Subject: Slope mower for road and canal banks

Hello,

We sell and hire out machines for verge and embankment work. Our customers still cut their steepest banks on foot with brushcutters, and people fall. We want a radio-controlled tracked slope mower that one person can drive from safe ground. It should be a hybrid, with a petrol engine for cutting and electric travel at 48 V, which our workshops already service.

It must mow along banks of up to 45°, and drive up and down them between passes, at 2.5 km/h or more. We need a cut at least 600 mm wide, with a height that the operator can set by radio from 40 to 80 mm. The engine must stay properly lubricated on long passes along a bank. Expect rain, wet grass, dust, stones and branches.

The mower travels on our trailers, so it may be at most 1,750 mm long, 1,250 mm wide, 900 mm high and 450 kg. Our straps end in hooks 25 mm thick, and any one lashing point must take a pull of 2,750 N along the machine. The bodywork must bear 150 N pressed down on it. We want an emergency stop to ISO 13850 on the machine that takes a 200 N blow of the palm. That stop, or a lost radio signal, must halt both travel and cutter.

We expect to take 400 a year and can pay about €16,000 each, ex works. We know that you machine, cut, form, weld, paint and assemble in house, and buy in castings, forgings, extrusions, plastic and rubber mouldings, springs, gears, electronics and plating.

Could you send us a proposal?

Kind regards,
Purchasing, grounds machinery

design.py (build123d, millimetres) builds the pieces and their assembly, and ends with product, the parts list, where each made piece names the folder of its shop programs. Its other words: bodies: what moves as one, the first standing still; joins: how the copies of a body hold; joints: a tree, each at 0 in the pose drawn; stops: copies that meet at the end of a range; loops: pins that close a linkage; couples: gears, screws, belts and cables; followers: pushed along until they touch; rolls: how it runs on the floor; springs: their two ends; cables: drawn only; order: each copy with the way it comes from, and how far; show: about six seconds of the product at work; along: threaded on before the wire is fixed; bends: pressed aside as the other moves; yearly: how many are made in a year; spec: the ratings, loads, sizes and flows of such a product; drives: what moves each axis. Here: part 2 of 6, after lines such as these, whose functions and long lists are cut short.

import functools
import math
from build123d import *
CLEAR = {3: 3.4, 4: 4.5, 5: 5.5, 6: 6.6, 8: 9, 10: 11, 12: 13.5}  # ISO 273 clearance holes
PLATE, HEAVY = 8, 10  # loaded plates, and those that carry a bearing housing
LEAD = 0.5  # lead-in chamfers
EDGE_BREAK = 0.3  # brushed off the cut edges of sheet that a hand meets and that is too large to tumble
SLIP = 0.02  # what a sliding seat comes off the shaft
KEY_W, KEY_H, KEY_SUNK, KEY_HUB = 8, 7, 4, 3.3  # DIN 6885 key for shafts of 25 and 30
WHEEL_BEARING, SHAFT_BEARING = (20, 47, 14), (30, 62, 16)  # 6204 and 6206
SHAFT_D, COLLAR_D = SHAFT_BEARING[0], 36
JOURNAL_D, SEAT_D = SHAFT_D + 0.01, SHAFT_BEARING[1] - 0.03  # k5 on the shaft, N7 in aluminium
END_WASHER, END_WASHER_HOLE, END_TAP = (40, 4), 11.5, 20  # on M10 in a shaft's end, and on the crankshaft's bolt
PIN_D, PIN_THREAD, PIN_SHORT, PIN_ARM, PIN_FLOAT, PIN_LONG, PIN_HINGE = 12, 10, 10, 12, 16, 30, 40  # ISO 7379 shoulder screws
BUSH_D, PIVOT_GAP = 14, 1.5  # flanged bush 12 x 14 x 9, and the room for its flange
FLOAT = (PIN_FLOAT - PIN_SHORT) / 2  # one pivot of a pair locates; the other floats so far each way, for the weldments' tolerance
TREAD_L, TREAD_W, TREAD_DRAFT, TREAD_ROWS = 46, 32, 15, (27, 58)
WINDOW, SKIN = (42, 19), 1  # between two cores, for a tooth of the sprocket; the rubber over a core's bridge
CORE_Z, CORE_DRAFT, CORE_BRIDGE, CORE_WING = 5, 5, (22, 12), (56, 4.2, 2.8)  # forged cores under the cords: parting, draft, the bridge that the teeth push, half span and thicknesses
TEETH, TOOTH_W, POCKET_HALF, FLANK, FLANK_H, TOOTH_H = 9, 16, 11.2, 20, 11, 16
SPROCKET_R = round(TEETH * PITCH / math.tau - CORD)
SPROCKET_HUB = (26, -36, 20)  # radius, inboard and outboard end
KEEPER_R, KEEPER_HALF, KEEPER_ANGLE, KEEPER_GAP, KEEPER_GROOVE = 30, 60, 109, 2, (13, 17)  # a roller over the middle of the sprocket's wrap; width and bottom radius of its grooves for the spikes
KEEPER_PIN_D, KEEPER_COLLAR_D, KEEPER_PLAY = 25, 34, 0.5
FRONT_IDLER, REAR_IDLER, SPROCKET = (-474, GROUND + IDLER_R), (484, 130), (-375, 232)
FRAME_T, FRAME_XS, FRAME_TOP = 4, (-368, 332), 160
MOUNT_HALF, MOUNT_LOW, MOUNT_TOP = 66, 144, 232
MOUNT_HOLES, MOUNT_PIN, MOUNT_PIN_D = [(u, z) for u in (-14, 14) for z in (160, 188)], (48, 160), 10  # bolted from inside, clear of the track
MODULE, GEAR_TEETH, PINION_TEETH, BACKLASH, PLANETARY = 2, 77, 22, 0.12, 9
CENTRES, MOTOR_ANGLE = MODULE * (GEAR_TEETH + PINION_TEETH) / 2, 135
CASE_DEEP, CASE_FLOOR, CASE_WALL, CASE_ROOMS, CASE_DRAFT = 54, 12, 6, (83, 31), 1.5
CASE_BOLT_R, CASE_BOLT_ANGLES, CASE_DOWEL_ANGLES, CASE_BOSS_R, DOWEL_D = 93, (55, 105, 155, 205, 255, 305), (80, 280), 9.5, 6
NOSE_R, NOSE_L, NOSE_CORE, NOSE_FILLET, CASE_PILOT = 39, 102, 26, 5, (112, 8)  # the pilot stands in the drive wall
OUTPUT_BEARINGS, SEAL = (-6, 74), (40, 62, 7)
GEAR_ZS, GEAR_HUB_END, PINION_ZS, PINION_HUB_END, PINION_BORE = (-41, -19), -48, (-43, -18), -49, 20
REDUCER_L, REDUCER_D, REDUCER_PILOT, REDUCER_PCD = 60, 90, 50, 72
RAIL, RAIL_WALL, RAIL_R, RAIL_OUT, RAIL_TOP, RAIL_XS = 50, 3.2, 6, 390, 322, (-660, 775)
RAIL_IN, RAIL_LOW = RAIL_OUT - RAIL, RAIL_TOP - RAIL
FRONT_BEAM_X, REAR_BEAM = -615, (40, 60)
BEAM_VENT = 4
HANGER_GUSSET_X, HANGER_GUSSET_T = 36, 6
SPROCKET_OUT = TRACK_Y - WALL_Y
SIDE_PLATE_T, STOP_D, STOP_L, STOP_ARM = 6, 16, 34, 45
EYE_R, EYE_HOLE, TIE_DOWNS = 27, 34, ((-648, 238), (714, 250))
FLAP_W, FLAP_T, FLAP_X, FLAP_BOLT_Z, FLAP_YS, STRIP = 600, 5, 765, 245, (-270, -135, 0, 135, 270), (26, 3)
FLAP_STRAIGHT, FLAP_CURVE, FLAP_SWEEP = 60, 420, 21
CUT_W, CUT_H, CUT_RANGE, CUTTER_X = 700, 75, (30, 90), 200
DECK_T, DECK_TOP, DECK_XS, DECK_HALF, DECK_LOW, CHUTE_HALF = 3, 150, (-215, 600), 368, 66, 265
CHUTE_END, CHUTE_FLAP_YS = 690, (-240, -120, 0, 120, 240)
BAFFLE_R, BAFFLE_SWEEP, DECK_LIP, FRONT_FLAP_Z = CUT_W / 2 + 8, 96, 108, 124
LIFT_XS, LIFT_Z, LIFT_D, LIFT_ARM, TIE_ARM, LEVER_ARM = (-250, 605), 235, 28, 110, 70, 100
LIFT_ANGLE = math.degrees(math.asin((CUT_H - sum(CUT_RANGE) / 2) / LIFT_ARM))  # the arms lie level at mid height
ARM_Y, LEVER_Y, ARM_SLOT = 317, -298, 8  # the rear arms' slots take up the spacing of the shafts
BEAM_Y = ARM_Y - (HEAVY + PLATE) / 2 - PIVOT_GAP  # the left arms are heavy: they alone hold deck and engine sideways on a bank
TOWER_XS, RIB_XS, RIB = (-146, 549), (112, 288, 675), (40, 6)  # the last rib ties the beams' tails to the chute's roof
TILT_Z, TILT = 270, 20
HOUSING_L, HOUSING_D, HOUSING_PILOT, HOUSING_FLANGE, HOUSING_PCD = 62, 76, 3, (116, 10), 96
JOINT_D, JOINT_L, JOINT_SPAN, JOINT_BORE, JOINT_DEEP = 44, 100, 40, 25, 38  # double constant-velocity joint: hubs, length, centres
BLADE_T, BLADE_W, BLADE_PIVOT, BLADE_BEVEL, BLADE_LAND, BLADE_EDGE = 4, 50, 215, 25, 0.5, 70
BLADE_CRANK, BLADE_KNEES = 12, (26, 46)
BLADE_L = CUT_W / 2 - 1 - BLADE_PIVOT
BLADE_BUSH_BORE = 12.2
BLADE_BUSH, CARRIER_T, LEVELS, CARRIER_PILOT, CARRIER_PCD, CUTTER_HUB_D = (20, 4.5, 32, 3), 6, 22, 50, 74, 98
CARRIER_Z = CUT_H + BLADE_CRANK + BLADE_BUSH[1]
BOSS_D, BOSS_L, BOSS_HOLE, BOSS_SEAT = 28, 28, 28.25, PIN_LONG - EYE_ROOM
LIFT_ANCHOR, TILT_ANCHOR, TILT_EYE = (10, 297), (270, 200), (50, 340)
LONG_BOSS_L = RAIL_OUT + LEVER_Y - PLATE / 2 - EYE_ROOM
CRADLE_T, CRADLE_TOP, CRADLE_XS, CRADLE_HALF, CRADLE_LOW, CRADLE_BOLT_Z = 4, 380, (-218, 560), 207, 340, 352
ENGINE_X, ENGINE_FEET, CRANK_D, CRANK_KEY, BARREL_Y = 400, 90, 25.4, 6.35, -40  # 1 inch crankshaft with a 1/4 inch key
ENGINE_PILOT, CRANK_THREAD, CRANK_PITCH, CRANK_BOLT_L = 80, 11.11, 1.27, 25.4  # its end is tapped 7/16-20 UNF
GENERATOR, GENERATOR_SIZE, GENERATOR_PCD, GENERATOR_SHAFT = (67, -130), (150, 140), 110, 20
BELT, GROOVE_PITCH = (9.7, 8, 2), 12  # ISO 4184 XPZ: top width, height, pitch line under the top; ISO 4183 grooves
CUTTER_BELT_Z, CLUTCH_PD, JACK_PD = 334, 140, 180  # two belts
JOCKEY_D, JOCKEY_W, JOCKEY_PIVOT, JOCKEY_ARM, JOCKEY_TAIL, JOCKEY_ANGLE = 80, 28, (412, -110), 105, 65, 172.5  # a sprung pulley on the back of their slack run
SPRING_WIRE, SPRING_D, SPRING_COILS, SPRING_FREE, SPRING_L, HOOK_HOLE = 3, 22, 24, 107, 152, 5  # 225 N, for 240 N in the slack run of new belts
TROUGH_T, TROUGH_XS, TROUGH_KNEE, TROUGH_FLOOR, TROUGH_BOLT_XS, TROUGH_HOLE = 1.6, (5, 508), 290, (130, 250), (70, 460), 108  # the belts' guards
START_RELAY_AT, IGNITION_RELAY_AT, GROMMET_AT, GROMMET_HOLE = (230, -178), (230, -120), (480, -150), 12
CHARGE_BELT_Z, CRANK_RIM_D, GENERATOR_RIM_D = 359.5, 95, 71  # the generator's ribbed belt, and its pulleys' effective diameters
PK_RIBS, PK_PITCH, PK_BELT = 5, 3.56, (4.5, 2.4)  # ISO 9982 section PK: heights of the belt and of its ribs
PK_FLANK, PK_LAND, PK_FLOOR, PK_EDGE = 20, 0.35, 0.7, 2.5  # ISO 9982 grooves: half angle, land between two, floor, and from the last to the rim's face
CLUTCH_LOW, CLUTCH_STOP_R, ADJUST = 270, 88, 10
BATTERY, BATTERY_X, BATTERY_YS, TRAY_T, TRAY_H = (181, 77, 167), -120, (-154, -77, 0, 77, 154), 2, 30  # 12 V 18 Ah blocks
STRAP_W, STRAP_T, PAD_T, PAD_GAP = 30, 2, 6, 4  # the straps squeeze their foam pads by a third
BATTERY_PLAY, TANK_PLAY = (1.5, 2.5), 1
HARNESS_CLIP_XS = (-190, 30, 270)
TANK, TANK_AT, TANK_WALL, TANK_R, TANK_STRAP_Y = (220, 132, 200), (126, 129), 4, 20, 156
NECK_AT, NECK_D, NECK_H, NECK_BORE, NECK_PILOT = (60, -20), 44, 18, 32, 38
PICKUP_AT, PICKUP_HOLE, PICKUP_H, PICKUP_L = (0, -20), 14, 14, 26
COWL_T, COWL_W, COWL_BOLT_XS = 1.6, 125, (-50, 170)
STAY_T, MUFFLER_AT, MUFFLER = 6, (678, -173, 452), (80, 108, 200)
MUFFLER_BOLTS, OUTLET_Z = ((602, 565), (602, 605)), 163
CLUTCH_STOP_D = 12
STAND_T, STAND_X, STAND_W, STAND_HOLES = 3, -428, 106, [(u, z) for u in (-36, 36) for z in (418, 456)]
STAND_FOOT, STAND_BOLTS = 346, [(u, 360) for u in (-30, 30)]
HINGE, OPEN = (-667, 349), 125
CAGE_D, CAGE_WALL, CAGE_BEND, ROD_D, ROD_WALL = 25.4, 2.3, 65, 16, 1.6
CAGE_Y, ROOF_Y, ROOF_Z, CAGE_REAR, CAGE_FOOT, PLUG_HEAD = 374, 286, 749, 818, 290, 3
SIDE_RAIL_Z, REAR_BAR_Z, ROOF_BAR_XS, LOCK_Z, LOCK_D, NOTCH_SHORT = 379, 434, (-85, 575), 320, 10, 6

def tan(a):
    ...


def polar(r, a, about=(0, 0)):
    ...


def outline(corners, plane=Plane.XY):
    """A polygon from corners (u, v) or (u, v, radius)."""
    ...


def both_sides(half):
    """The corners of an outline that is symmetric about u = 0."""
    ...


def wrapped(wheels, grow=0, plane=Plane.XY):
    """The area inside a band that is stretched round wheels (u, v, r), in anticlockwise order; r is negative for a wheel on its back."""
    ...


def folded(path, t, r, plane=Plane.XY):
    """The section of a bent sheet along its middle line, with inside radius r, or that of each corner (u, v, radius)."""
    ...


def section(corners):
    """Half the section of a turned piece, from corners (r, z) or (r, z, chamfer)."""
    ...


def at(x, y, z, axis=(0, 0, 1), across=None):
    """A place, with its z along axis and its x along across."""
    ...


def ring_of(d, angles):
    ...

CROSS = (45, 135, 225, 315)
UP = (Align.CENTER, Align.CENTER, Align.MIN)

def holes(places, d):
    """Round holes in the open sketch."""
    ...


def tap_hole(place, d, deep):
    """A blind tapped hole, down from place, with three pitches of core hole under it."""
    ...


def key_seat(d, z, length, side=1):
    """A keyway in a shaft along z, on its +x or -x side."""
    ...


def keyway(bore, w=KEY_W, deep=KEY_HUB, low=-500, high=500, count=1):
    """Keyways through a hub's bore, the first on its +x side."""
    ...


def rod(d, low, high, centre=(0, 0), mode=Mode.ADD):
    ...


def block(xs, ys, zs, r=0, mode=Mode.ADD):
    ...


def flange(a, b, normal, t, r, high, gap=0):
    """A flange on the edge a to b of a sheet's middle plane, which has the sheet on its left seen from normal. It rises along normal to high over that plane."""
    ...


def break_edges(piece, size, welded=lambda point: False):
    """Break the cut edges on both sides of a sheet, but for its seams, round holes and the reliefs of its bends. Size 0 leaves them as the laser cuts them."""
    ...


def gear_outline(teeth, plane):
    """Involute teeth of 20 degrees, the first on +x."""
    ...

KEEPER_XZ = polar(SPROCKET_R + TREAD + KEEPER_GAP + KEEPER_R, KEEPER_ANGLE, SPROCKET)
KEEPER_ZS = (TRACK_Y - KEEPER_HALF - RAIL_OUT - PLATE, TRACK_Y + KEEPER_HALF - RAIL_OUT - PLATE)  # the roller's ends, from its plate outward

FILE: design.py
def make_keeper_plate():
    """On the rail's outer side; it carries the roller that keeps the track on the sprocket."""
    x, z = KEEPER_XZ
    with BuildPart() as plate:
        with BuildSketch(Plane.XZ):
            add(outline([(x - 45, RAIL_LOW + 8, 6), (x + 45, RAIL_LOW + 8, 6), (x + 45, RAIL_TOP + 10, 10), (x + 20, z + 20, 18), (x - 20, z + 20, 18), (x - 45, RAIL_TOP + 10, 10)]))
            holes([KEEPER_XZ], CLEAR[10])
        extrude(amount=PLATE / 2, both=True)
    return plate.part


def make_keeper_pin():
    """Its collar seats on the plate, z = 0."""
    collar, end = KEEPER_ZS[0] - KEEPER_PLAY, KEEPER_ZS[1] + KEEPER_PLAY
    with BuildPart() as pin:
        revolve(section([(0, 0), (KEEPER_COLLAR_D / 2, 0, LEAD), (KEEPER_COLLAR_D / 2, collar, LEAD), (KEEPER_PIN_D / 2, collar), (KEEPER_PIN_D / 2, end, LEAD), (0, end)]), Axis.Z)
        tap_hole(at(0, 0, 0, (0, 0, -1)), 10, 24)
        tap_hole(Pos(0, 0, end), 10, END_TAP)
    return pin.part


def make_keeper_roller():
    """About its middle. It turns only when the track rises."""
    (wide, floor), bore = KEEPER_GROOVE, (KEEPER_PIN_D + KEEPER_PLAY) / 2
    grooves = [corner for z in (-TREAD_ROWS[0], TREAD_ROWS[0]) for corner in ((KEEPER_R, z - wide / 2), (floor, z - wide / 2), (floor, z + wide / 2), (KEEPER_R, z + wide / 2))]
    with BuildPart() as roller:
        revolve(section([(bore, -KEEPER_HALF, LEAD), (KEEPER_R, -KEEPER_HALF, 2), *grooves, (KEEPER_R, KEEPER_HALF, 2), (bore, KEEPER_HALF, LEAD)]), Axis.Z)
    return roller.part


# ================================================================ travel drive; z runs outboard along the output shaft, x toward the motor
def sprocket_casting(stock=0):
    """A pocket lies on +x. Both halves have draft from the middle."""
    hub, low, high = SPROCKET_HUB
    root = SPROCKET_R + CORE_Z - CORE_BRIDGE[1] / 2 - SKIN
    flank = [(root, POCKET_HALF, 7.5), (root + FLANK_H, POCKET_HALF + FLANK_H * tan(FLANK), 4)]
    pocket = [*[(r, -v, radius) for r, v, radius in flank[::-1]], *flank, (*polar(root + TOOTH_H, 180 / TEETH), 6)]
    star = outline([(*polar(v, a + 90, polar(r, a)), radius) for a in range(0, 360, 360 // TEETH) for r, v, radius in pocket])
    with BuildPart() as sprocket:
        for way in (-1, 1):
            extrude(star, way * TOOTH_W / 2, taper=2)
            revolve(outline([(hub + 2, way * 5, 2), (hub + 28, way * 5, 2), (hub + 31, way * TOOTH_W / 2), (hub + 1.2, way * TOOTH_W / 2)], Plane.XZ), Axis.Z, mode=Mode.SUBTRACT)
        revolve(outline([(0, low - stock), (hub, low - stock), (hub + 2, 0), (hub + 1, high + stock), (0, high + stock)], Plane.XZ), Axis.Z)
    return sprocket.part


def make_sprocket():
    _, low, high = SPROCKET_HUB
    r = SHAFT_D / 2
    with BuildPart() as sprocket:
        add(sprocket_casting())
        revolve(outline([(0, low), (r + LEAD, low), (r, low + LEAD), (r, high - LEAD), (r + LEAD, high), (0, high)], Plane.XZ), Axis.Z, mode=Mode.SUBTRACT)
        keyway(SHAFT_D, count=2)
    return sprocket.part


CASE_BOLTS, CASE_DOWELS = ring_of(2 * CASE_BOLT_R, CASE_BOLT_ANGLES), ring_of(2 * CASE_BOLT_R, CASE_DOWEL_ANGLES)
CASE_WHEELS = [(0, 0, CASE_ROOMS[0]), (CENTRES, 0, CASE_ROOMS[1])]
DOWEL_SEAT, DOWEL_SLIP, DOWEL_DEEP = DOWEL_D - 0.02, DOWEL_D + 0.1, 15


def gear_case_room(rim):
    with BuildPart() as room:
        loft([wrapped(CASE_WHEELS, (-CASE_FLOOR - z) * tan(CASE_DRAFT), Plane.XY.offset(z)) for z in (rim, -CASE_FLOOR)], ruled=True)
        fillet(room.faces().sort_by(Axis.Z)[-1].edges(), 3)
    return room.part


def gear_case_casting(stock=0):
    """The bowl with its nose, as cast with so much machining stock on rim, seat, pilot and nose end."""
    slope, rim, pilot, step = tan(CASE_DRAFT), -CASE_DEEP - stock, CASE_PILOT[0] / 2, CASE_PILOT[1]
    hull = lambda grow, z: wrapped(CASE_WHEELS, grow, Plane.XY.offset(z))
    with BuildPart() as case:
        loft([hull(CASE_WALL - rim * slope, rim), hull(CASE_WALL - stock * slope, stock)], ruled=True)
        with Locations(*[(x, y, rim) for x, y in CASE_BOLTS + CASE_DOWELS]):
            Cone(CASE_BOSS_R - rim * slope, CASE_BOSS_R - stock * slope, stock - rim, align=UP)
        add(gear_case_room(rim), mode=Mode.SUBTRACT)
        revolve(outline([(0, -1), (pilot + 1.1 * stock, -1), (pilot + 0.9 * stock, step, 0.8 * stock), (NOSE_R, step, NOSE_FILLET),
                         (NOSE_R - (NOSE_L + stock - step) * tan(1.1), NOSE_L + stock), (0, NOSE_L + stock)], Plane.XZ), Axis.Z)
        rod(2 * NOSE_CORE, rim, NOSE_L + stock, mode=Mode.SUBTRACT)
    return case.part


def make_gear_case():
    r, wide, (inner, outer) = SEAT_D / 2, SHAFT_BEARING[2], OUTPUT_BEARINGS
    with BuildPart() as case:
        add(gear_case_casting())
        rod(SEAT_D, -CASE_FLOOR, inner + wide, mode=Mode.SUBTRACT)
        revolve(outline([(0, outer), (r, outer), (r, NOSE_L - 1), (r + 1, NOSE_L), (0, NOSE_L)], Plane.XZ), Axis.Z, mode=Mode.SUBTRACT)
        for place in CASE_BOLTS:
            rod(CLEAR[8], -CASE_DEEP, 0, place, Mode.SUBTRACT)
        for place in CASE_DOWELS:
            rod(DOWEL_SEAT, -CASE_DEEP, DOWEL_DEEP - CASE_DEEP, place, Mode.SUBTRACT)
    return case.part


REDUCER_SCREWS = [polar(REDUCER_PCD / 2, a, (CENTRES, 0)) for a in CROSS]
SINK_D = 13.5  # ISO 10642 M6


def make_gear_cover():
    """Its face on the case is z = 0. The gears run in grease, and the joint is shut with flange sealant."""
    with BuildPart() as cover:
        with BuildSketch():
            add(wrapped([(0, 0, CASE_BOLT_R + 12), (CENTRES, 0, REDUCER_D / 2 + 6)]))
            holes(CASE_BOLTS, CLEAR[8])
            holes(CASE_DOWELS, DOWEL_SLIP)
            holes([(CENTRES, 0)], REDUCER_PILOT)
        extrude(amount=-PLATE)
        with Locations(*REDUCER_SCREWS):
            CounterSinkHole(CLEAR[6] / 2, SINK_D / 2, counter_sink_angle=90)
    return cover.part


OUTPUT_END = SPROCKET_OUT + SPROCKET_HUB[2]
OUTPUT_KEYS = [(GEAR_HUB_END + 21, 40), (OUTPUT_END - 29, 50)]  # middle, length; two of each lie opposite each other
CLIP_GROOVE = (28.6, 1.6)  # DIN 471 for a shaft of 30
GEAR_GROOVE = (CLIP_GROOVE[0], (GEAR_HUB_END - CLIP_GROOVE[1], GEAR_HUB_END))


def journals(low, high):
    """Corners of a shaft, upward through two bearings that stand at low and high, with a collar between them."""
    seat, wide = JOURNAL_D / 2, SHAFT_BEARING[2]
    return [((SHAFT_D - SLIP) / 2, low), (seat, low), (seat, low + wide), (COLLAR_D / 2, low + wide), (COLLAR_D / 2, high), (seat, high), (seat, high + wide)]


def make_output_shaft():
    r, low, high, (d, groove) = (SHAFT_D - SLIP) / 2, GEAR_HUB_END - 4.5, OUTPUT_END - 0.5, GEAR_GROOVE
    with BuildPart() as shaft:
        revolve(section([(0, low), (r, low, LEAD), (r, groove[0]), (d / 2, groove[0]), (d / 2, groove[1]), (r, groove[1]),
                         *journals(*OUTPUT_BEARINGS), (r, OUTPUT_BEARINGS[1] + SHAFT_BEARING[2]), (r, high, 1), (0, high)]), Axis.Z)
        tap_hole(Pos(0, 0, high), 10, END_TAP)
        for z, length in OUTPUT_KEYS:
            for side in (-1, 1):
                key_seat(SHAFT_D, z, length, side)
    return shaft.part


def gear_blank(teeth, bore, zs, hub_d, ends):
    """Half the section of a gear before its teeth are cut."""
    tip, (low, high) = MODULE * (teeth / 2 + 1), zs
    under = [(bore / 2, ends[0], LEAD), (hub_d / 2, ends[0], LEAD), (hub_d / 2, low)]
    over = [(hub_d / 2, high), (hub_d / 2, ends[1] - 3), (bore / 2 + 5, ends[1] - 1), (bore / 2 + 5, ends[1])] if ends[1] > high else []  # it bears on the inner ring only
    return section([*under, (tip, low), (tip, high), *over, (bore / 2, ends[1], LEAD)])


GEAR_BLANK = (GEAR_TEETH, SHAFT_D, GEAR_ZS, 52, (GEAR_HUB_END, OUTPUT_BEARINGS[0]))
PINION_BLANK = (PINION_TEETH, PINION_BORE, PINION_ZS, 34, (PINION_HUB_END, PINION_ZS[1]))
PINION_KEY = (6, 2.8)  # DIN 6885 for a shaft of 20


def make_spur(blank, key, count=1):
    teeth, bore, _, _, (low, high) = blank
    with BuildPart() as gear:
        revolve(gear_blank(*blank), Axis.Z)
        extrude(gear_outline(teeth, Plane.XY.offset(low - 1)), high - low + 2, mode=Mode.INTERSECT)
        keyway(bore, *key, count=count)
    return gear.part


def make_final_gear():
    return make_spur(GEAR_BLANK, (KEY_W, KEY_HUB), 2)


def make_pinion():
    return make_spur(PINION_BLANK, PINION_KEY)


def make_wrap_shield():
    """The seal runs on its sleeve, and its disc keeps wrapping grass off the lip."""
    low, disc, high = OUTPUT_BEARINGS[1] + SHAFT_BEARING[2], NOSE_L + 2, SPROCKET_OUT + SPROCKET_HUB[1]
    with BuildPart() as shield:
        revolve(section([(SHAFT_D / 2, low, LEAD), (SEAL[0] / 2, low, 1.5), (SEAL[0] / 2, disc), (NOSE_R, disc), (NOSE_R, disc + 3), (SPROCKET_HUB[0], high), (SHAFT_D / 2, high, LEAD)]), Axis.Z)
    return shield.part


def make_end_washer():
    with BuildPart() as washer:
        with BuildSketch():
            Circle(END_WASHER[0] / 2)
            holes([(0, 0)], END_WASHER_HOLE)
        extrude(amount=END_WASHER[1])
    return washer.part


# ================================================================ chassis
def box_tube(w, h, length):
    """Along x; w across y."""
    with BuildPart() as tube:
        with BuildSketch(Plane.YZ):
            RectangleRounded(w, h, RAIL_R)
            RectangleRounded(w - 2 * RAIL_WALL, h - 2 * RAIL_WALL, RAIL_R - RAIL_WALL, mode=Mode.SUBTRACT)
        extrude(amount=length / 2, both=True)
    return tube.part


RAIL_BOSS_X = LIFT_ANCHOR[0] - sum(RAIL_XS) / 2


def make_right_rail():
    return box_tube(RAIL, RAIL, RAIL_XS[1] - RAIL_XS[0])


def make_left_rail():
    with BuildPart() as rail:
        add(make_right_rail())
        with Locations(at(RAIL_BOSS_X, 0, 0, (0, 1, 0))):
            Cylinder(BOSS_HOLE / 2, 2 * RAIL, mode=Mode.SUBTRACT)  # the lift actuator's boss is welded into both walls
    return rail.part


def make_cross_beam(w, h):
    with BuildPart() as beam:
        add(box_tube(w, h, 2 * RAIL_IN))
        rod(BEAM_VENT, -h, 0, mode=Mode.SUBTRACT)  # vent and drain
    return beam.part


def make_front_beam():
    return make_cross_beam(RAIL, RAIL)


def make_rear_beam():
    return make_cross_beam(*REAR_BEAM)


def make_hanger():
    with BuildPart() as hanger:
        with BuildSketch(Plane.XZ):
            add(outline(both_sides([(MOUNT_HALF, MOUNT_LOW, 8), (MOUNT_HALF, RAIL_LOW)])))
            add(wrapped([(MOUNT_PIN[0], MOUNT_LOW - 10, 7), (MOUNT_PIN[0], MOUNT_PIN[1] - 0.3, MOUNT_PIN_D / 2 + 0.4)]), mode=Mode.SUBTRACT)  # the undercarriage's pin rises into this notch
            holes(MOUNT_HOLES, CLEAR[8])
            holes([(0, LIFT_Z)], 24)  # the lift shaft's pivot screw passes here
        extrude(amount=PLATE / 2, both=True)
    return hanger.part


def make_hanger_gusset():
    """It leads the hanger's moment to the rail's inner wall."""
    outer, inner, low = RAIL_OUT - PLATE, RAIL_IN + 4, FRAME_TOP + 10
    with BuildPart() as gusset:
        extrude(outline([(outer, RAIL_LOW), (inner, RAIL_LOW), (inner, RAIL_LOW - 8, 4), (outer - 8, low, 4), (outer, low)], Plane.YZ), HANGER_GUSSET_T / 2, both=True)
    return gusset.part


WALL_BOLTS = [polar(CASE_BOLT_R, MOTOR_ANGLE + a, SPROCKET) for a in CASE_BOLT_ANGLES]


def make_drive_wall():
    x, z = SPROCKET
    with BuildPart() as wall:
        with BuildSketch(Plane.XZ):
            add(outline([(x - 110, 378, 6), (x - 110, z - 40, 60), (x - 60, z - 106, 50), (x + 100, z - 106, 70), (x + 100, RAIL_LOW, 20), (x + 84, RAIL_TOP, 10), (x + 10, 378, 10)]))
            holes([SPROCKET], CASE_PILOT[0] + 0.4)
            holes(WALL_BOLTS, 8)
            holes([(STAND_X + u, z) for u, z in STAND_BOLTS], CLEAR[8])
        extrude(amount=HEAVY / 2, both=True)
    return wall.part


def make_lift_bracket():
    with BuildPart() as bracket:
        with BuildSketch(Plane.XZ):
            add(outline(both_sides([(20, LIFT_Z - 20, 18), (21, RAIL_LOW)])))
            holes([(0, LIFT_Z)], BUSH_D)
        extrude(amount=PLATE / 2, both=True)
    return bracket.part


OPEN_STOP = polar((CAGE_D + STOP_D) / 2, 180 + OPEN, polar(STOP_ARM, 90 + OPEN, HINGE))
SHUT_STOP = (CAGE_REAR, CAGE_FOOT - STOP_D / 2)


def make_hinge_plate():
    (x, z), eye = HINGE, TIE_DOWNS[0]
    with BuildPart() as plate:
        with BuildSketch(Plane.XZ):
            add(outline([(x - 18, z + 22, 16), (OPEN_STOP[0] - 16, OPEN_STOP[1] - 8, 14), (eye[0] - 18, eye[1] + 12), (eye[0] + 18, eye[1] + 12),
                         (x + 72, RAIL_LOW + 10, 6), (x + 72, RAIL_TOP - 10, 6), (x + 26, RAIL_TOP - 4, 12), (x + 18, z + 22, 16)]))
            with Locations(eye):
                Circle(EYE_R)
            holes([eye], EYE_HOLE)
            holes([HINGE], PIN_D + 0.3)
        extrude(amount=SIDE_PLATE_T / 2, both=True)
    return plate.part


def make_catch_plate():
    eye = TIE_DOWNS[1]
    with BuildPart() as plate:
        with BuildSketch(Plane.XZ):
            add(outline([(eye[0] - 20, eye[1] + 12), (eye[0] + 20, eye[1] + 12), (CAGE_REAR + 18, SHUT_STOP[1] - 16, 12), (CAGE_REAR + 18, 354, 10),
                         (eye[0] + 36, 354, 14), (eye[0] - 20, RAIL_LOW + 16, 10)]))
            with Locations(eye):
                Circle(EYE_R)
            holes([eye], EYE_HOLE)
            with Locations((CAGE_REAR, LOCK_Z)):
                SlotCenterToCenter(4, LOCK_D + 0.5, mode=Mode.SUBTRACT)  # takes up the cage's length
        extrude(amount=SIDE_PLATE_T / 2, both=True)
    return plate.part


def make_cage_stop():
    with BuildPart() as stop:
        Cylinder(STOP_D / 2, STOP_L, align=UP)
    return stop.part


def bolted_strip(low, high, t, half=FLAP_W / 2, ys=FLAP_YS, edge=0):
    """A strip across the machine, with the flaps' row of holes at z = 0."""
    with BuildPart() as strip:
        with BuildSketch(Plane.YZ):
            add(outline(both_sides([(half, low, 3), (half, high, 3)])))
            holes([(y, 0) for y in ys], CLEAR[6])
        extrude(amount=t)
        break_edges(strip, edge)
    return strip.part


def make_flap_hanger(edge=EDGE_BREAK):
    return bolted_strip(-STRIP[0] / 2, RAIL_TOP - REAR_BEAM[1] - FLAP_BOLT_Z, FRAME_T, edge=edge)


def make_clamp_strip(edge=EDGE_BREAK):
    return bolted_strip(-STRIP[0] / 2, STRIP[0] / 2, STRIP[1], edge=edge)


DECK_FLAP, CHUTE_OUT = (DECK_LOW - 6 - FRONT_FLAP_Z, STRIP[0] / 2, FLAP_T), CHUTE_HALF + 2 * DECK_T


def make_front_flap():
    return bolted_strip(*DECK_FLAP)  # folded right back, it stays clear of the blades


def make_chute_flap():
    return bolted_strip(*DECK_FLAP, CHUTE_OUT, CHUTE_FLAP_YS)


def make_chute_strip(edge=EDGE_BREAK):
    return bolted_strip(-STRIP[0] / 2, STRIP[0] / 2, STRIP[1], CHUTE_OUT, CHUTE_FLAP_YS, edge)


def make_rear_flap():
    top, knee = STRIP[0] / 2, STRIP[0] / 2 - FLAP_STRAIGHT
    with BuildPart() as flap:
        with BuildSketch(Plane.XZ):
            with BuildLine():
                ends = [CenterArc((-FLAP_CURVE, knee), FLAP_CURVE + x, 0, -FLAP_SWEEP) @ 1 for x in (0, FLAP_T)]
                Line(*ends)
                Polyline((0, knee), (0, top), (FLAP_T, top), (FLAP_T, knee))
            make_face()
        extrude(amount=FLAP_W / 2, both=True)
        with Locations(*[at(0, y, 0, (1, 0, 0)) for y in FLAP_YS]):
            Cylinder(CLEAR[6] / 2, 4 * FLAP_T, mode=Mode.SUBTRACT)
    return flap.part


# ================================================================ lift; arms are drawn level, about their shaft
def lift_plate(shape, *bores, slotted=False, t=PLATE):
    with BuildPart() as plate:
        with BuildSketch(Plane.XZ):
            for wheels in shape:
                add(wrapped(wheels))
            for place, d in (((0, 0), LIFT_D + 0.3), *bores):
                holes([place], d)
            if slotted:
                with Locations((LIFT_ARM, 0)):
                    SlotCenterToCenter(ARM_SLOT, BUSH_D + 0.2, mode=Mode.SUBTRACT)
        extrude(amount=t / 2, both=True)
    return plate.part


LIFT_HUB_R, LIFT_EYE_R = 22, 15
DECK_ARM, DECK_EYE = [(0, 0, LIFT_HUB_R), (LIFT_ARM, 0, LIFT_EYE_R)], ((LIFT_ARM, 0), BUSH_D)
SLOTTED_ARM = [(0, 0, LIFT_HUB_R), (LIFT_ARM + ARM_SLOT / 2, 0, LIFT_EYE_R)]
TIE_CRANK, TIE_EYE = [(0, 0, LIFT_HUB_R), (0, TIE_ARM, LIFT_EYE_R)], ((0, TIE_ARM), PIN_THREAD)


def make_lift_arm():
    return lift_plate([DECK_ARM], DECK_EYE, t=HEAVY)


def make_lift_crank():
    return lift_plate([DECK_ARM, TIE_CRANK], DECK_EYE, TIE_EYE)


def make_rear_lift_arm():
    return lift_plate([SLOTTED_ARM], slotted=True, t=HEAVY)


def make_rear_lift_crank():
    return lift_plate([SLOTTED_ARM, TIE_CRANK], TIE_EYE, slotted=True)


def make_lift_lever():
    """The actuator's lever runs on into a pointer for the cutting height."""
    waist = (0, 45, 16)  # it passes the gear case here
    return lift_plate([[(0, 0, LIFT_HUB_R), waist], [waist, (0, LEVER_ARM, LIFT_HUB_R)], [(0, LEVER_ARM, LIFT_EYE_R), (35, 235, 5)]], ((0, LEVER_ARM), BOSS_HOLE))


LIFT_HALF, PIN_TAP = RAIL_IN - PIVOT_GAP - FLOAT / 2, 20


def make_lift_shaft():
    with BuildPart() as shaft:
        Cylinder(LIFT_D / 2, 2 * LIFT_HALF)
        for way in (-1, 1):
            tap_hole(at(0, 0, way * LIFT_HALF, (0, 0, way)), PIN_THREAD, PIN_TAP)
    return shaft.part


def make_tie_bar(edge=EDGE_BREAK):
    span = LIFT_XS[1] - LIFT_XS[0]
    with BuildPart() as bar:
        with BuildSketch(Plane.XZ):
            add(wrapped([(0, 0, LIFT_EYE_R), (span, 0, LIFT_EYE_R)]))
            holes([(0, 0), (span, 0)], BUSH_D)
        extrude(amount=PLATE / 2, both=True)
        break_edges(bar, edge)
    return bar.part


def make_boss(length):
    """Welded in, with its face at z = 0. Its bore carries the shoulder of an actuator's screw, so that the thread takes no bending."""
    with BuildPart() as boss:
        rod(BOSS_D, -length, 0)
        rod(PIN_D, -BOSS_SEAT, 0, mode=Mode.SUBTRACT)
        tap_hole(Pos(0, 0, -BOSS_SEAT), PIN_THREAD, PIN_TAP + 1)
    return boss.part


def make_short_boss():
    return make_boss(BOSS_L)


def make_long_boss():
    return make_boss(LONG_BOSS_L)


DECK_PINS = [polar(LIFT_ARM, LIFT_ANGLE, (x, LIFT_Z)) for x in LIFT_XS]
DECK_UNDER, BEAM_IN = DECK_TOP - DECK_T, BEAM_Y - PLATE / 2
HOUSING_BOLTS = ring_of(HOUSING_PCD, CROSS)


def make_deck_shell(edge=EDGE_BREAK):
    """The top with its skirts, front lip and rear walls folded down."""
    z, down, bend = DECK_TOP - DECK_T / 2, (0, 0, -1), 2 * DECK_T
    front, rear, half = DECK_XS[0] + bend, DECK_XS[1] - bend, DECK_HALF - bend
    with BuildPart() as shell:
        block((front, rear), (-half, half), (DECK_UNDER, DECK_TOP))
        flange((front, -half, z), (front, half, z), down, DECK_T, DECK_T, z - DECK_LIP, 2)
        flange((front, half, z), (rear, half, z), down, DECK_T, DECK_T, z - DECK_LOW, 2)
        flange((rear, -half, z), (front, -half, z), down, DECK_T, DECK_T, z - DECK_LOW, 2)
        flange((rear, half, z), (rear, CHUTE_HALF, z), down, DECK_T, DECK_T, z - DECK_LOW, 2)
        flange((rear, -CHUTE_HALF, z), (rear, -half, z), down, DECK_T, DECK_T, z - DECK_LOW, 2)
        with BuildSketch(Plane.XY.offset(DECK_TOP)):
            with Locations((CUTTER_X, 0)):
                Circle(HOUSING_D / 2 + 0.15)
                with Locations(*HOUSING_BOLTS):
                    Circle(CLEAR[8] / 2)
        extrude(amount=-DECK_T, mode=Mode.SUBTRACT)
        with Locations(*[at(DECK_XS[0], y, FRONT_FLAP_Z, (1, 0, 0)) for y in FLAP_YS]):
            Cylinder(CLEAR[6] / 2, 4 * DECK_T, mode=Mode.SUBTRACT)
        break_edges(shell, edge, lambda point: point.X > rear - 1 and abs(point.Y) < CHUTE_OUT)
    return shell.part


def make_chute(edge=EDGE_BREAK):
    """Roof, cheeks and rear lip behind the deck's mouth: whatever the blades throw meets steel or the chute's flap."""
    z, down, bend = DECK_TOP - DECK_T / 2, (0, 0, -1), 2 * DECK_T
    mouth, rear = DECK_XS[1], CHUTE_END - bend
    with BuildPart() as chute:
        block((mouth - bend, rear), (-CHUTE_HALF, CHUTE_HALF), (DECK_UNDER, DECK_TOP))
        flange((mouth, CHUTE_HALF, z), (rear - 1, CHUTE_HALF, z), down, DECK_T, DECK_T, z - DECK_LOW)
        flange((rear - 1, -CHUTE_HALF, z), (mouth, -CHUTE_HALF, z), down, DECK_T, DECK_T, z - DECK_LOW)
        flange((rear, CHUTE_HALF, z), (rear, -CHUTE_HALF, z), down, DECK_T, DECK_T, z - DECK_LIP, 1)
        with Locations(*[at(CHUTE_END, y, FRONT_FLAP_Z, (1, 0, 0)) for y in CHUTE_FLAP_YS]):
            Cylinder(CLEAR[6] / 2, 4 * DECK_T, mode=Mode.SUBTRACT)
        break_edges(chute, edge)
    return chute.part


def make_baffle():
    with BuildPart() as baffle:
        revolve(outline([(BAFFLE_R, DECK_LOW), (BAFFLE_R + DECK_T, DECK_LOW), (BAFFLE_R + DECK_T, DECK_UNDER), (BAFFLE_R, DECK_UNDER)], Plane.XZ), Axis.Z, BAFFLE_SWEEP)
        break_edges(baffle, EDGE_BREAK, lambda point: point.Z > DECK_UNDER - 1)
    return baffle.part


def make_deck_beam(edge=EDGE_BREAK):
    (x0, z), (x1, _) = DECK_PINS
    top = DECK_TOP + 44
    with BuildPart() as beam:
        with BuildSketch(Plane.XZ):
            add(outline([(x0 - 20, DECK_TOP), (CHUTE_END + 10, DECK_TOP, 20), (x1 + 15, top + 10, 30), (x1 + 15, z + 15, 14), (x1 - 15, z + 15, 14), (x1 - 60, top, 30),
                         (x0 + 50, top, 30), (x0 + 15, z + 15, 14), (x0 - 15, z + 15, 14)]))
            holes(DECK_PINS, PIN_THREAD)
        extrude(amount=PLATE / 2, both=True)
        break_edges(beam, edge)
    return beam.part


def make_tower(edge=EDGE_BREAK):
    y, waist = TILT_ANCHOR[0], DECK_TOP + 74
    with BuildPart() as tower:
        with BuildSketch(Plane.YZ):
            add(outline([(-BEAM_IN, DECK_TOP + 38), (-BEAM_IN, DECK_TOP), (BEAM_IN, DECK_TOP), (BEAM_IN, DECK_TOP + 38), (y + 18, waist, 16),
                         (70, waist, 40), (0, TILT_Z + 38, 22), (-70, waist, 40)]))
            holes([(0, TILT_Z)], BUSH_D)
            with Locations((-80, DECK_TOP + 34), (80, DECK_TOP + 34)):
                SlotOverall(130, 30, mode=Mode.SUBTRACT)
        extrude(amount=PLATE / 2, both=True)
        break_edges(tower, edge)
    return tower.part


def make_deck_rib():
    with BuildPart() as rib:
        Box(RIB[1], 2 * BEAM_IN, RIB[0], align=UP)
    return rib.part


def make_spindle_plate():
    with BuildPart() as plate:
        with BuildSketch():
            RectangleRounded(200, 140, 20)
            holes([(0, 0)], HOUSING_D + 0.3)
            holes(HOUSING_BOLTS, 8)
        extrude(amount=-HEAVY)
    return plate.part


# ================================================================ cutter
HOUSING_ENDS = (-HOUSING_PILOT, HOUSING_L - HOUSING_PILOT)
HOUSING_BEARINGS = (HOUSING_ENDS[0], HOUSING_ENDS[1] - SHAFT_BEARING[2])
JOINT_ENDS = (TILT_Z - JOINT_L / 2, TILT_Z + JOINT_L / 2)


def make_bearing_housing():
    """Its flange seats on z = 0."""
    (low, high), (flange_d, flange_t), r = HOUSING_ENDS, HOUSING_FLANGE, HOUSING_D / 2
    seat, wide = SEAT_D / 2, SHAFT_BEARING[2]
    with BuildPart() as housing:
        revolve(section([(seat, low, LEAD), (r, low, LEAD), (r, 0), (flange_d / 2, 0), (flange_d / 2, flange_t, LEAD), (r, flange_t), (r, high, 1), (seat, high, LEAD),
                         (seat, high - wide), (27.5, high - wide), (27.5, low + wide), (seat, low + wide)]), Axis.Z)
        for place in HOUSING_BOLTS:
            rod(CLEAR[8], 0, flange_t, place, Mode.SUBTRACT)
    return housing.part


def clip_groove(seat_z):
    """Diameter and ends of the circlip's groove over a bearing housing that seats at seat_z."""
    return CLIP_GROOVE[0], (seat_z + HOUSING_ENDS[1], seat_z + HOUSING_ENDS[1] + CLIP_GROOVE[1])


def journal(seat_z):
    """Corners of a shaft, upward through a bearing housing that seats at seat_z, with the circlip's groove over it."""
    d, (low, high) = clip_groove(seat_z)
    return [*journals(*[seat_z + z for z in HOUSING_BEARINGS]), (d / 2, low), (d / 2, high), ((SHAFT_D - SLIP) / 2, high)]


SPINDLE_KEYS = [(SHAFT_D, CARRIER_Z + 28, 40), (JOINT_BORE, JOINT_ENDS[0] + 19, 32)]  # shaft, middle, length
JACK_KEYS = [(SHAFT_D, JOINT_ENDS[1] + 28, 40), (JOINT_BORE, JOINT_ENDS[1] - 19, 32)]


def make_spindle():
    r, tip, low, high = SHAFT_D / 2 - SLIP / 2, JOINT_BORE / 2 - SLIP / 2, CARRIER_Z + 0.5, JOINT_ENDS[0] + JOINT_DEEP
    with BuildPart() as spindle:
        revolve(section([(0, low), (r, low, 1), *journal(DECK_TOP), (r, JOINT_ENDS[0], LEAD), (tip, JOINT_ENDS[0]), (tip, high, 1), (0, high)]), Axis.Z)
        tap_hole(at(0, 0, low, (0, 0, -1)), 10, END_TAP)
        for key in SPINDLE_KEYS:
            key_seat(*key)
    return spindle.part


def make_jack_shaft():
    r, tip, low, high = SHAFT_D / 2 - SLIP / 2, JOINT_BORE / 2 - SLIP / 2, JOINT_ENDS[1] - JOINT_DEEP, CRADLE_TOP + HOUSING_ENDS[1] + 6
    with BuildPart() as shaft:
        revolve(section([(0, low), (tip, low, 1), (tip, JOINT_ENDS[1]), (r, JOINT_ENDS[1], LEAD), *journal(CRADLE_TOP), (r, high, 1), (0, high)]), Axis.Z)
        for key in JACK_KEYS:
            key_seat(*key)
    return shaft.part


CARRIER_BOLTS = ring_of(CARRIER_PCD, CROSS)


def make_cutter_hub():
    """The lower carrier's underside is z = 0."""
    pilot, body, top = CARRIER_PILOT / 2 - 0.1, CUTTER_HUB_D / 2, DECK_TOP + HOUSING_ENDS[0] - CARRIER_Z
    with BuildPart() as hub:
        revolve(section([(SHAFT_D / 2, 0, LEAD), (pilot, 0, LEAD), (pilot, CARRIER_T), (body, CARRIER_T, LEAD), (body, LEVELS, LEAD), (pilot, LEVELS),
                         (pilot, top - 6, 1), (20, top - 6), (20, top), (SHAFT_D / 2, top, LEAD)]), Axis.Z)
        keyway(SHAFT_D)
        for place in CARRIER_BOLTS:
            rod(CLEAR[10], 0, LEVELS, place, Mode.SUBTRACT)
    return hub.part

def make_blade_carrier(edge=EDGE_BREAK):
    with BuildPart() as carrier:
        with BuildSketch():
            for way in (-1, 1):
                add(wrapped([(0, 0, 62), (way * BLADE_PIVOT, 0, 28)]))
            holes([(0, 0)], CARRIER_PILOT)
            holes(CARRIER_BOLTS, CLEAR[10])
            holes([(-BLADE_PIVOT, 0), (BLADE_PIVOT, 0)], 12.5)
        extrude(amount=CARRIER_T)
        break_edges(carrier, edge)
    return carrier.part


def make_blade():
    """It swings about z, and is cranked down so that its bolt's head stays above the cut. Both edges are ground."""
    half, shank, rise, edge = BLADE_W / 2, BLADE_W / 2 - 8, (BLADE_T - BLADE_LAND) / tan(BLADE_BEVEL), -BLADE_CRANK
    root, tip = BLADE_T / 2, BLADE_T / 2 - BLADE_CRANK
    with BuildPart() as blade:
        extrude(folded([(-half, root), (BLADE_KNEES[0], root), (BLADE_KNEES[1], tip), (BLADE_L + 1, tip)], BLADE_T, 2 * BLADE_T, Plane.XZ), BLADE_W, both=True)
        with BuildSketch():
            add(outline([(-shank, -shank, 14), (BLADE_EDGE - 12, -shank, 4), (BLADE_EDGE, -half), (BLADE_L, -half), (BLADE_L, half), (BLADE_EDGE, half),
                         (BLADE_EDGE - 12, shank, 4), (-shank, shank, 14)]))
            holes([(0, 0)], BLADE_BUSH[0] + 0.3)
        extrude(amount=2 * BLADE_CRANK, both=True, mode=Mode.INTERSECT)
        for way in (-1, 1):
            extrude(outline([(way * half, edge + BLADE_LAND), (way * half, edge + BLADE_T), (way * (half - rise), edge + BLADE_T)], Plane.YZ), BLADE_L, mode=Mode.SUBTRACT)
    return blade.part


def make_blade_bush():
    d, length, flange_d, flange_t = BLADE_BUSH
    with BuildPart() as bush:
        revolve(section([(BLADE_BUSH_BORE / 2, -flange_t), (flange_d / 2, -flange_t, LEAD), (flange_d / 2, 0), (d / 2, 0), (d / 2, length, 0.3), (BLADE_BUSH_BORE / 2, length)]), Axis.Z)
    return bush.part


def pulley_rim(pd, middle=0):
    """Corners of a V groove with its lands, upward."""
    wide, high, pitch_h = BELT
    top, deep, half = pd / 2 + pitch_h, high + 2.5, wide / 2 + 1.5
    floor = wide / 2 - deep * tan(19)
    return [(r, middle + z) for r, z in ((top, -half), (top, -wide / 2), (top - deep, -floor), (top - deep, floor), (top, wide / 2), (top, half))]


TWIN_ZS = (-GROOVE_PITCH / 2, GROOVE_PITCH / 2)


def twin_rim(pd):
    """Corners of a rim for the cutter's two belts, upward."""
    top = pd / 2 + BELT[2]
    return [(top, -JOCKEY_W / 2), *[corner for z in TWIN_ZS for corner in pulley_rim(pd, z)[1:-1]], (top, JOCKEY_W / 2)]


PK_ZS = [(k - (PK_RIBS - 1) / 2) * PK_PITCH for k in range(PK_RIBS)]
PK_DEEP = (PK_PITCH - PK_LAND - PK_FLOOR) / 2 / tan(PK_FLANK)


def ribbed_rim(d):
    """Corners of a rim for the generator's belt, upward."""
    top, mouth, floor, half = d / 2, (PK_PITCH - PK_LAND) / 2, PK_FLOOR / 2, PK_ZS[-1] + PK_EDGE
    groove = ((top, -mouth), (top - PK_DEEP, -floor), (top - PK_DEEP, floor), (top, mouth))
    return [(top, -half, EDGE_BREAK), *[(r, middle + z) for middle in PK_ZS for r, z in groove], (top, half, EDGE_BREAK)]


def make_pulley(d, bore, hub_d, ends, key):
    rim = ribbed_rim(d)
    low, high = ends
    with BuildPart() as pulley:
        revolve(section([(bore / 2, low, LEAD), (hub_d / 2, low), (hub_d / 2, rim[0][1]), *rim, (hub_d / 2, rim[-1][1]), (hub_d / 2, high, LEAD), (bore / 2, high, LEAD)]), Axis.Z)
        keyway(bore, *key)
    return pulley.part


PULLEY_ENDS = (CUTTER_BELT_Z + JOCKEY_W / 2 + 1 - CHARGE_BELT_Z, CRADLE_TOP - 8 - CHARGE_BELT_Z)
JACK_ENDS, JACK_HUB_R = (JOINT_ENDS[1] - CUTTER_BELT_Z, CRADLE_TOP + HOUSING_ENDS[0] - CUTTER_BELT_Z - 0.3), 22
CRANK_PULLEY = (CRANK_RIM_D, CRANK_D, 44, PULLEY_ENDS, (CRANK_KEY, 3.2))
GENERATOR_PULLEY = (GENERATOR_RIM_D, GENERATOR_SHAFT, 36, PULLEY_ENDS, PINION_KEY)


def jack_pulley_casting(stock=0):
    """Rim, web and hub, with draft from the middle of the rim, and so much machining stock."""
    (low, high), hub, half, web = JACK_ENDS, JACK_HUB_R, JOCKEY_W / 2, 5
    top, inside = JACK_PD / 2 + BELT[2], JACK_PD / 2 - 15
    with BuildPart() as pulley:
        revolve(outline([(0, low - stock), (hub + 1, low - stock), (hub + 2, -web, 3), (inside - 1, -web, 3), (inside, -half - stock), (top + 0.8 * stock, -half - stock), (top + stock, 0),
                         (top + 0.8 * stock, half + stock), (inside, half + stock), (inside - 1, web, 3), (hub + 1, web, 3), (hub - 1, high + stock), (0, high + stock)], Plane.XZ), Axis.Z)
    return pulley.part


def make_jack_pulley():
    (low, high), r = JACK_ENDS, SHAFT_D / 2
    with BuildPart() as pulley:
        add(jack_pulley_casting())
        revolve(outline([(0, low), (r + LEAD, low), (r, low + LEAD), (r, high - LEAD), (r + LEAD, high), (0, high)], Plane.XZ), Axis.Z, mode=Mode.SUBTRACT)
        for z in TWIN_ZS:
            revolve(outline(pulley_rim(JACK_PD, z)[1:-1], Plane.XZ), Axis.Z, mode=Mode.SUBTRACT)
        keyway(SHAFT_D)
    return pulley.part


def make_crank_pulley():
    return make_pulley(*CRANK_PULLEY)


def make_generator_pulley():
    return make_pulley(*GENERATOR_PULLEY)


# ================================================================ cradle
CRADLE_UNDER = CRADLE_TOP - CRADLE_T
ENGINE_BOLTS = [(ENGINE_X + u, v) for u in (-ENGINE_FEET, ENGINE_FEET) for v in (-ENGINE_FEET, ENGINE_FEET)]
GENERATOR_BOLTS = [polar(GENERATOR_PCD / 2, a, GENERATOR) for a in CROSS]
CLUTCH_STOP = (ENGINE_X + CLUTCH_STOP_R, 0)
TANK_BOLTS = [(TANK_AT[0] + way * (TANK[0] / 2 + 18), TANK_STRAP_Y) for way in (-1, 1)]
CRADLE_SIDE_BOLTS = [(BATTERY_X, -1), (BATTERY_X, 1), *[(x, 1) for x in COWL_BOLT_XS], *[(x, -1) for x in HARNESS_CLIP_XS], *[(x, s) for s in (-1, 1) for x in TROUGH_BOLT_XS]]
RELAY_HOLES = [(-15, 0), (15, 0)]
RELAY_SCREWS = [(x + u, y + v) for x, y in (START_RELAY_AT, IGNITION_RELAY_AT) for u, v in RELAY_HOLES]
CLINCH_HOLE, STANDOFF_HOLE = 8.7, 4.2  # self-clinching nut M6 and standoff M3


def make_cradle(edge=EDGE_BREAK):
    side, top = CRADLE_HALF - CRADLE_T / 2, CRADLE_TOP - CRADLE_T / 2
    with BuildPart() as cradle:
        extrude(folded([(-side, CRADLE_LOW), (-side, top), (side, top), (side, CRADLE_LOW)], CRADLE_T, CRADLE_T, Plane.YZ.offset(CRADLE_XS[0])), CRADLE_XS[1] - CRADLE_XS[0])
        with BuildSketch(Plane.XY.offset(CRADLE_TOP)):
            with Locations(*GENERATOR_BOLTS):
                SlotCenterToCenter(2 * ADJUST, CLEAR[8])  # its belt is tightened here
            for places, d in ((ENGINE_BOLTS, CLEAR[8]), ([(ENGINE_X, 0)], ENGINE_PILOT + 0.5), (RELAY_SCREWS, CLEAR[5]), ([GROMMET_AT], GROMMET_HOLE)):
                with Locations(*places):
                    Circle(d / 2)
            with Locations(GENERATOR):
                Circle(32)
            with Locations((CUTTER_X, 0)):
                Circle(HOUSING_D / 2 + 0.2)
                with Locations(*HOUSING_BOLTS):
                    Circle(CLEAR[8] / 2)
            with Locations(*TANK_BOLTS):
                Circle(CLINCH_HOLE / 2)
        extrude(amount=-CRADLE_T, mode=Mode.SUBTRACT)
        with Locations(*[at(x, s * side, CRADLE_BOLT_Z, (0, 1, 0)) for x, s in CRADLE_SIDE_BOLTS]):
            Cylinder(CLINCH_HOLE / 2, 2 * CRADLE_T, mode=Mode.SUBTRACT)
        break_edges(cradle, edge)
    return cradle.part


def make_cradle_hanger(edge=EDGE_BREAK):
    half = CRADLE_HALF - 2 * CRADLE_T - 4
    with BuildPart() as hanger:
        with BuildSketch(Plane.YZ):
            add(outline(both_sides([(0, TILT_Z - 32, 20), (76, CRADLE_UNDER - 50, 30), (half, CRADLE_UNDER - 18, 4), (half, CRADLE_UNDER)])))
            holes([(0, TILT_Z)], PIN_THREAD)
            holes([TILT_EYE], BOSS_HOLE)
        extrude(amount=PLATE / 2, both=True)
        break_edges(hanger, edge)
    return hanger.part


def make_clutch_stop():
    with BuildPart() as stop:
        Cylinder(CLUTCH_STOP_D / 2, CRADLE_UNDER - CLUTCH_LOW, align=UP)
    return stop.part


JOCKEY = polar(JOCKEY_ARM, JOCKEY_ANGLE, JOCKEY_PIVOT)
JOCKEY_ARM_Z, TAIL_R = CUTTER_BELT_Z - JOCKEY_W / 2 - 2 - PLATE / 2, SPRING_D / 2
POST_FOOT = JOCKEY_ARM_Z + PLATE / 2 + PIVOT_GAP


def make_jockey_post():
    """Its tapped end is z = 0."""
    with BuildPart() as post:
        rod(BOSS_D, POST_FOOT - CRADLE_UNDER, 0)
        tap_hole(Pos(), PIN_THREAD, PIN_TAP)
    return post.part


def make_jockey_arm():
    """About its pivot, with the pulley on +x and the spring's eye on +y."""
    with BuildPart() as arm:
        with BuildSketch():
            add(wrapped([(0, 0, 17), (JOCKEY_ARM, 0, 14)]))
            add(wrapped([(0, 0, TAIL_R), (0, JOCKEY_TAIL + 6, TAIL_R)]))
            holes([(0, 0)], BUSH_D)
            holes([(JOCKEY_ARM, 0)], 10)
            holes([(TAIL_R - HOOK_HOLE - 1, JOCKEY_TAIL)], HOOK_HOLE)
        extrude(amount=PLATE / 2, both=True)
    return arm.part


def make_jockey_spring():
    """Stretched, with a hook at each end."""
    return make_ring(SPRING_D - 2 * SPRING_WIRE, SPRING_D, SPRING_L)


def make_spring_anchor():
    """It hangs from the cradle, and the spring ends at its origin."""
    top = CRADLE_UNDER - JOCKEY_ARM_Z
    with BuildPart() as anchor:
        with BuildSketch(Plane.XZ):
            add(outline([(0, -14, 2), (16, -14, 6), (30, top), (0, top)]))
            holes([(HOOK_HOLE + 1, 0)], HOOK_HOLE)
        extrude(amount=FRAME_T / 2, both=True)
    return anchor.part


def make_belt_bulkhead(edge=EDGE_BREAK):
    """It closes one end of the belts' guards."""
    side, (y, z) = CRADLE_HALF - CRADLE_T - 1, TROUGH_FLOOR
    with BuildPart() as bulkhead:
        extrude(outline(both_sides([(y, z + 2, 4), (side, TROUGH_KNEE - 1, 4), (side, CRADLE_UNDER - 5), (side - 5, CRADLE_UNDER)]), Plane.YZ), TRAY_T / 2, both=True)
        break_edges(bulkhead, edge)
    return bulkhead.part


def make_belt_guard(s, edge):
    """Half of a trough under belts, clutch and pulleys, which hangs by two tabs on the cradle's flange."""
    side, (y, z), (front, rear) = CRADLE_HALF + TROUGH_T / 2, TROUGH_FLOOR, TROUGH_XS
    rim, top = CRADLE_LOW - 1, CRADLE_BOLT_Z + 11
    tabs = [corner for x in TROUGH_BOLT_XS[::-1] for corner in ((x + 15, rim), (x + 15, top, 5), (x - 15, top, 5), (x - 15, rim))]
    with BuildPart() as guard:
        extrude(folded([(s * side, top + 1), (s * side, TROUGH_KNEE), (s * y, z), (s * 0.5, z)], TROUGH_T, 2 * TROUGH_T, Plane.YZ), rear + 1, dir=(1, 0, 0))
        with BuildSketch(Plane.XZ):
            add(outline([(front, z - 5), (rear, z - 5), (rear, rim), *tabs, (front, rim)]))
            holes([(x, CRADLE_BOLT_Z) for x in TROUGH_BOLT_XS], CLEAR[6])
            if s < 0:
                holes([(CUTTER_X, TILT_Z + JOINT_SPAN / 2 + SET_SCREW_Z)], 10)  # for the joint's set screw and its key
        extrude(amount=2 * side, both=True, mode=Mode.INTERSECT)
        rod(TROUGH_HOLE, z - 5, z + 5, (CUTTER_X, 0), Mode.SUBTRACT)
        break_edges(guard, edge)
    return guard.part


def make_left_belt_guard(edge=EDGE_BREAK):
    return make_belt_guard(-1, edge)


def make_right_belt_guard(edge=EDGE_BREAK):
    return make_belt_guard(1, edge)


def make_muffler_stay():
    x, top = MUFFLER_BOLTS[0][0], MUFFLER_BOLTS[1][1] + 16
    with BuildPart() as stay:
        with BuildSketch(Plane.XZ):
            add(outline([(498, CRADLE_LOW + 4, 4), (552, CRADLE_LOW + 4, 4), (552, 470, 30), (x + 22, 530, 20), (x + 22, top, 10), (x - 22, top, 10), (x - 22, 548, 20), (506, 486, 20)]))
            with Locations(*MUFFLER_BOLTS):
                SlotCenterToCenter(6, CLEAR[8], mode=Mode.SUBTRACT)  # the muffler is bolted to the head first
        extrude(amount=STAY_T / 2, both=True)
    return stay.part


BATTERY_HALF = BATTERY_YS[-1] + BATTERY[1] / 2


def make_battery_tray(edge=EDGE_BREAK):
    z, x, y = TRAY_T / 2, BATTERY[0] / 2 + BATTERY_PLAY[0] - TRAY_T, BATTERY_HALF + BATTERY_PLAY[1] - TRAY_T
    corners = [(x, -y, z), (x, y, z), (-x, y, z), (-x, -y, z)]
    with BuildPart() as tray:
        block((-x, x), (-y, y), (0, TRAY_T))
        for a, b in zip(corners, [*corners[1:], corners[0]]):
            flange(a, b, (0, 0, 1), TRAY_T, TRAY_T, TRAY_H, 2)
        break_edges(tray, edge)
    return tray.part


BATTERY_Z = CRADLE_TOP + TRAY_T


def make_battery_strap(edge=EDGE_BREAK):
    side, top = CRADLE_HALF + STRAP_T / 2, BATTERY_Z + BATTERY[2] + PAD_GAP + STRAP_T / 2
    with BuildPart() as strap:
        extrude(folded([(-side, CRADLE_LOW), (-side, top), (side, top), (side, CRADLE_LOW)], STRAP_T, STRAP_T, Plane.YZ), STRAP_W / 2, both=True)
        extrude(wrapped([(0, CRADLE_BOLT_Z + way * 2.5, CLEAR[6] / 2) for way in (-1, 1)], 0, Plane.XZ), 2 * side, both=True, mode=Mode.SUBTRACT)  # it is pressed down, then bolted
        break_edges(strap, edge)
    return strap.part


def tank_body(inset):
    """The tank as a solid, inset from its outside. It stands on z = 0."""
    long, wide, high = TANK
    with BuildPart() as body:
        with Locations((0, 0, inset)):
            Box(long - 2 * inset, wide - 2 * inset, high - 2 * inset, align=UP)
        fillet(body.edges(), TANK_R - inset)
    return body.part


def make_fuel_tank():
    with BuildPart() as tank:
        add(tank_body(0))
        add(tank_body(TANK_WALL), mode=Mode.SUBTRACT)
        for d, place in ((NECK_PILOT, NECK_AT), (PICKUP_HOLE, PICKUP_AT)):
            rod(d, TANK[2] / 2, TANK[2], place, Mode.SUBTRACT)
    return tank.part


def make_tank_tray():
    side = TANK[1] / 2 + TANK_PLAY + TRAY_T / 2
    with BuildPart() as tray:
        extrude(folded([(-side, TRAY_H + 10), (-side, TRAY_T / 2), (side, TRAY_T / 2), (side, TRAY_H + 10)], TRAY_T, TRAY_T, Plane.YZ), TANK[0] / 2 - TANK_R, both=True)
    return tray.part


STRAP_LEG = TANK[0] / 2 + TANK_PLAY + STRAP_T / 2
TANK_STRAP = both_sides([(TANK[0] / 2 + 28, STRAP_T / 2, 0), (STRAP_LEG, STRAP_T / 2, 2 * STRAP_T), (STRAP_LEG, TRAY_T + TANK[2] + PAD_GAP + STRAP_T / 2, TANK_R)])


def make_tank_strap():
    with BuildPart() as strap:
        extrude(folded(TANK_STRAP, STRAP_T, None, Plane.XZ), STRAP_W / 2, both=True)
        for x, _ in TANK_BOLTS:
            rod(CLEAR[6], 0, STRAP_T, (x - TANK_AT[0], 0), Mode.SUBTRACT)
    return strap.part
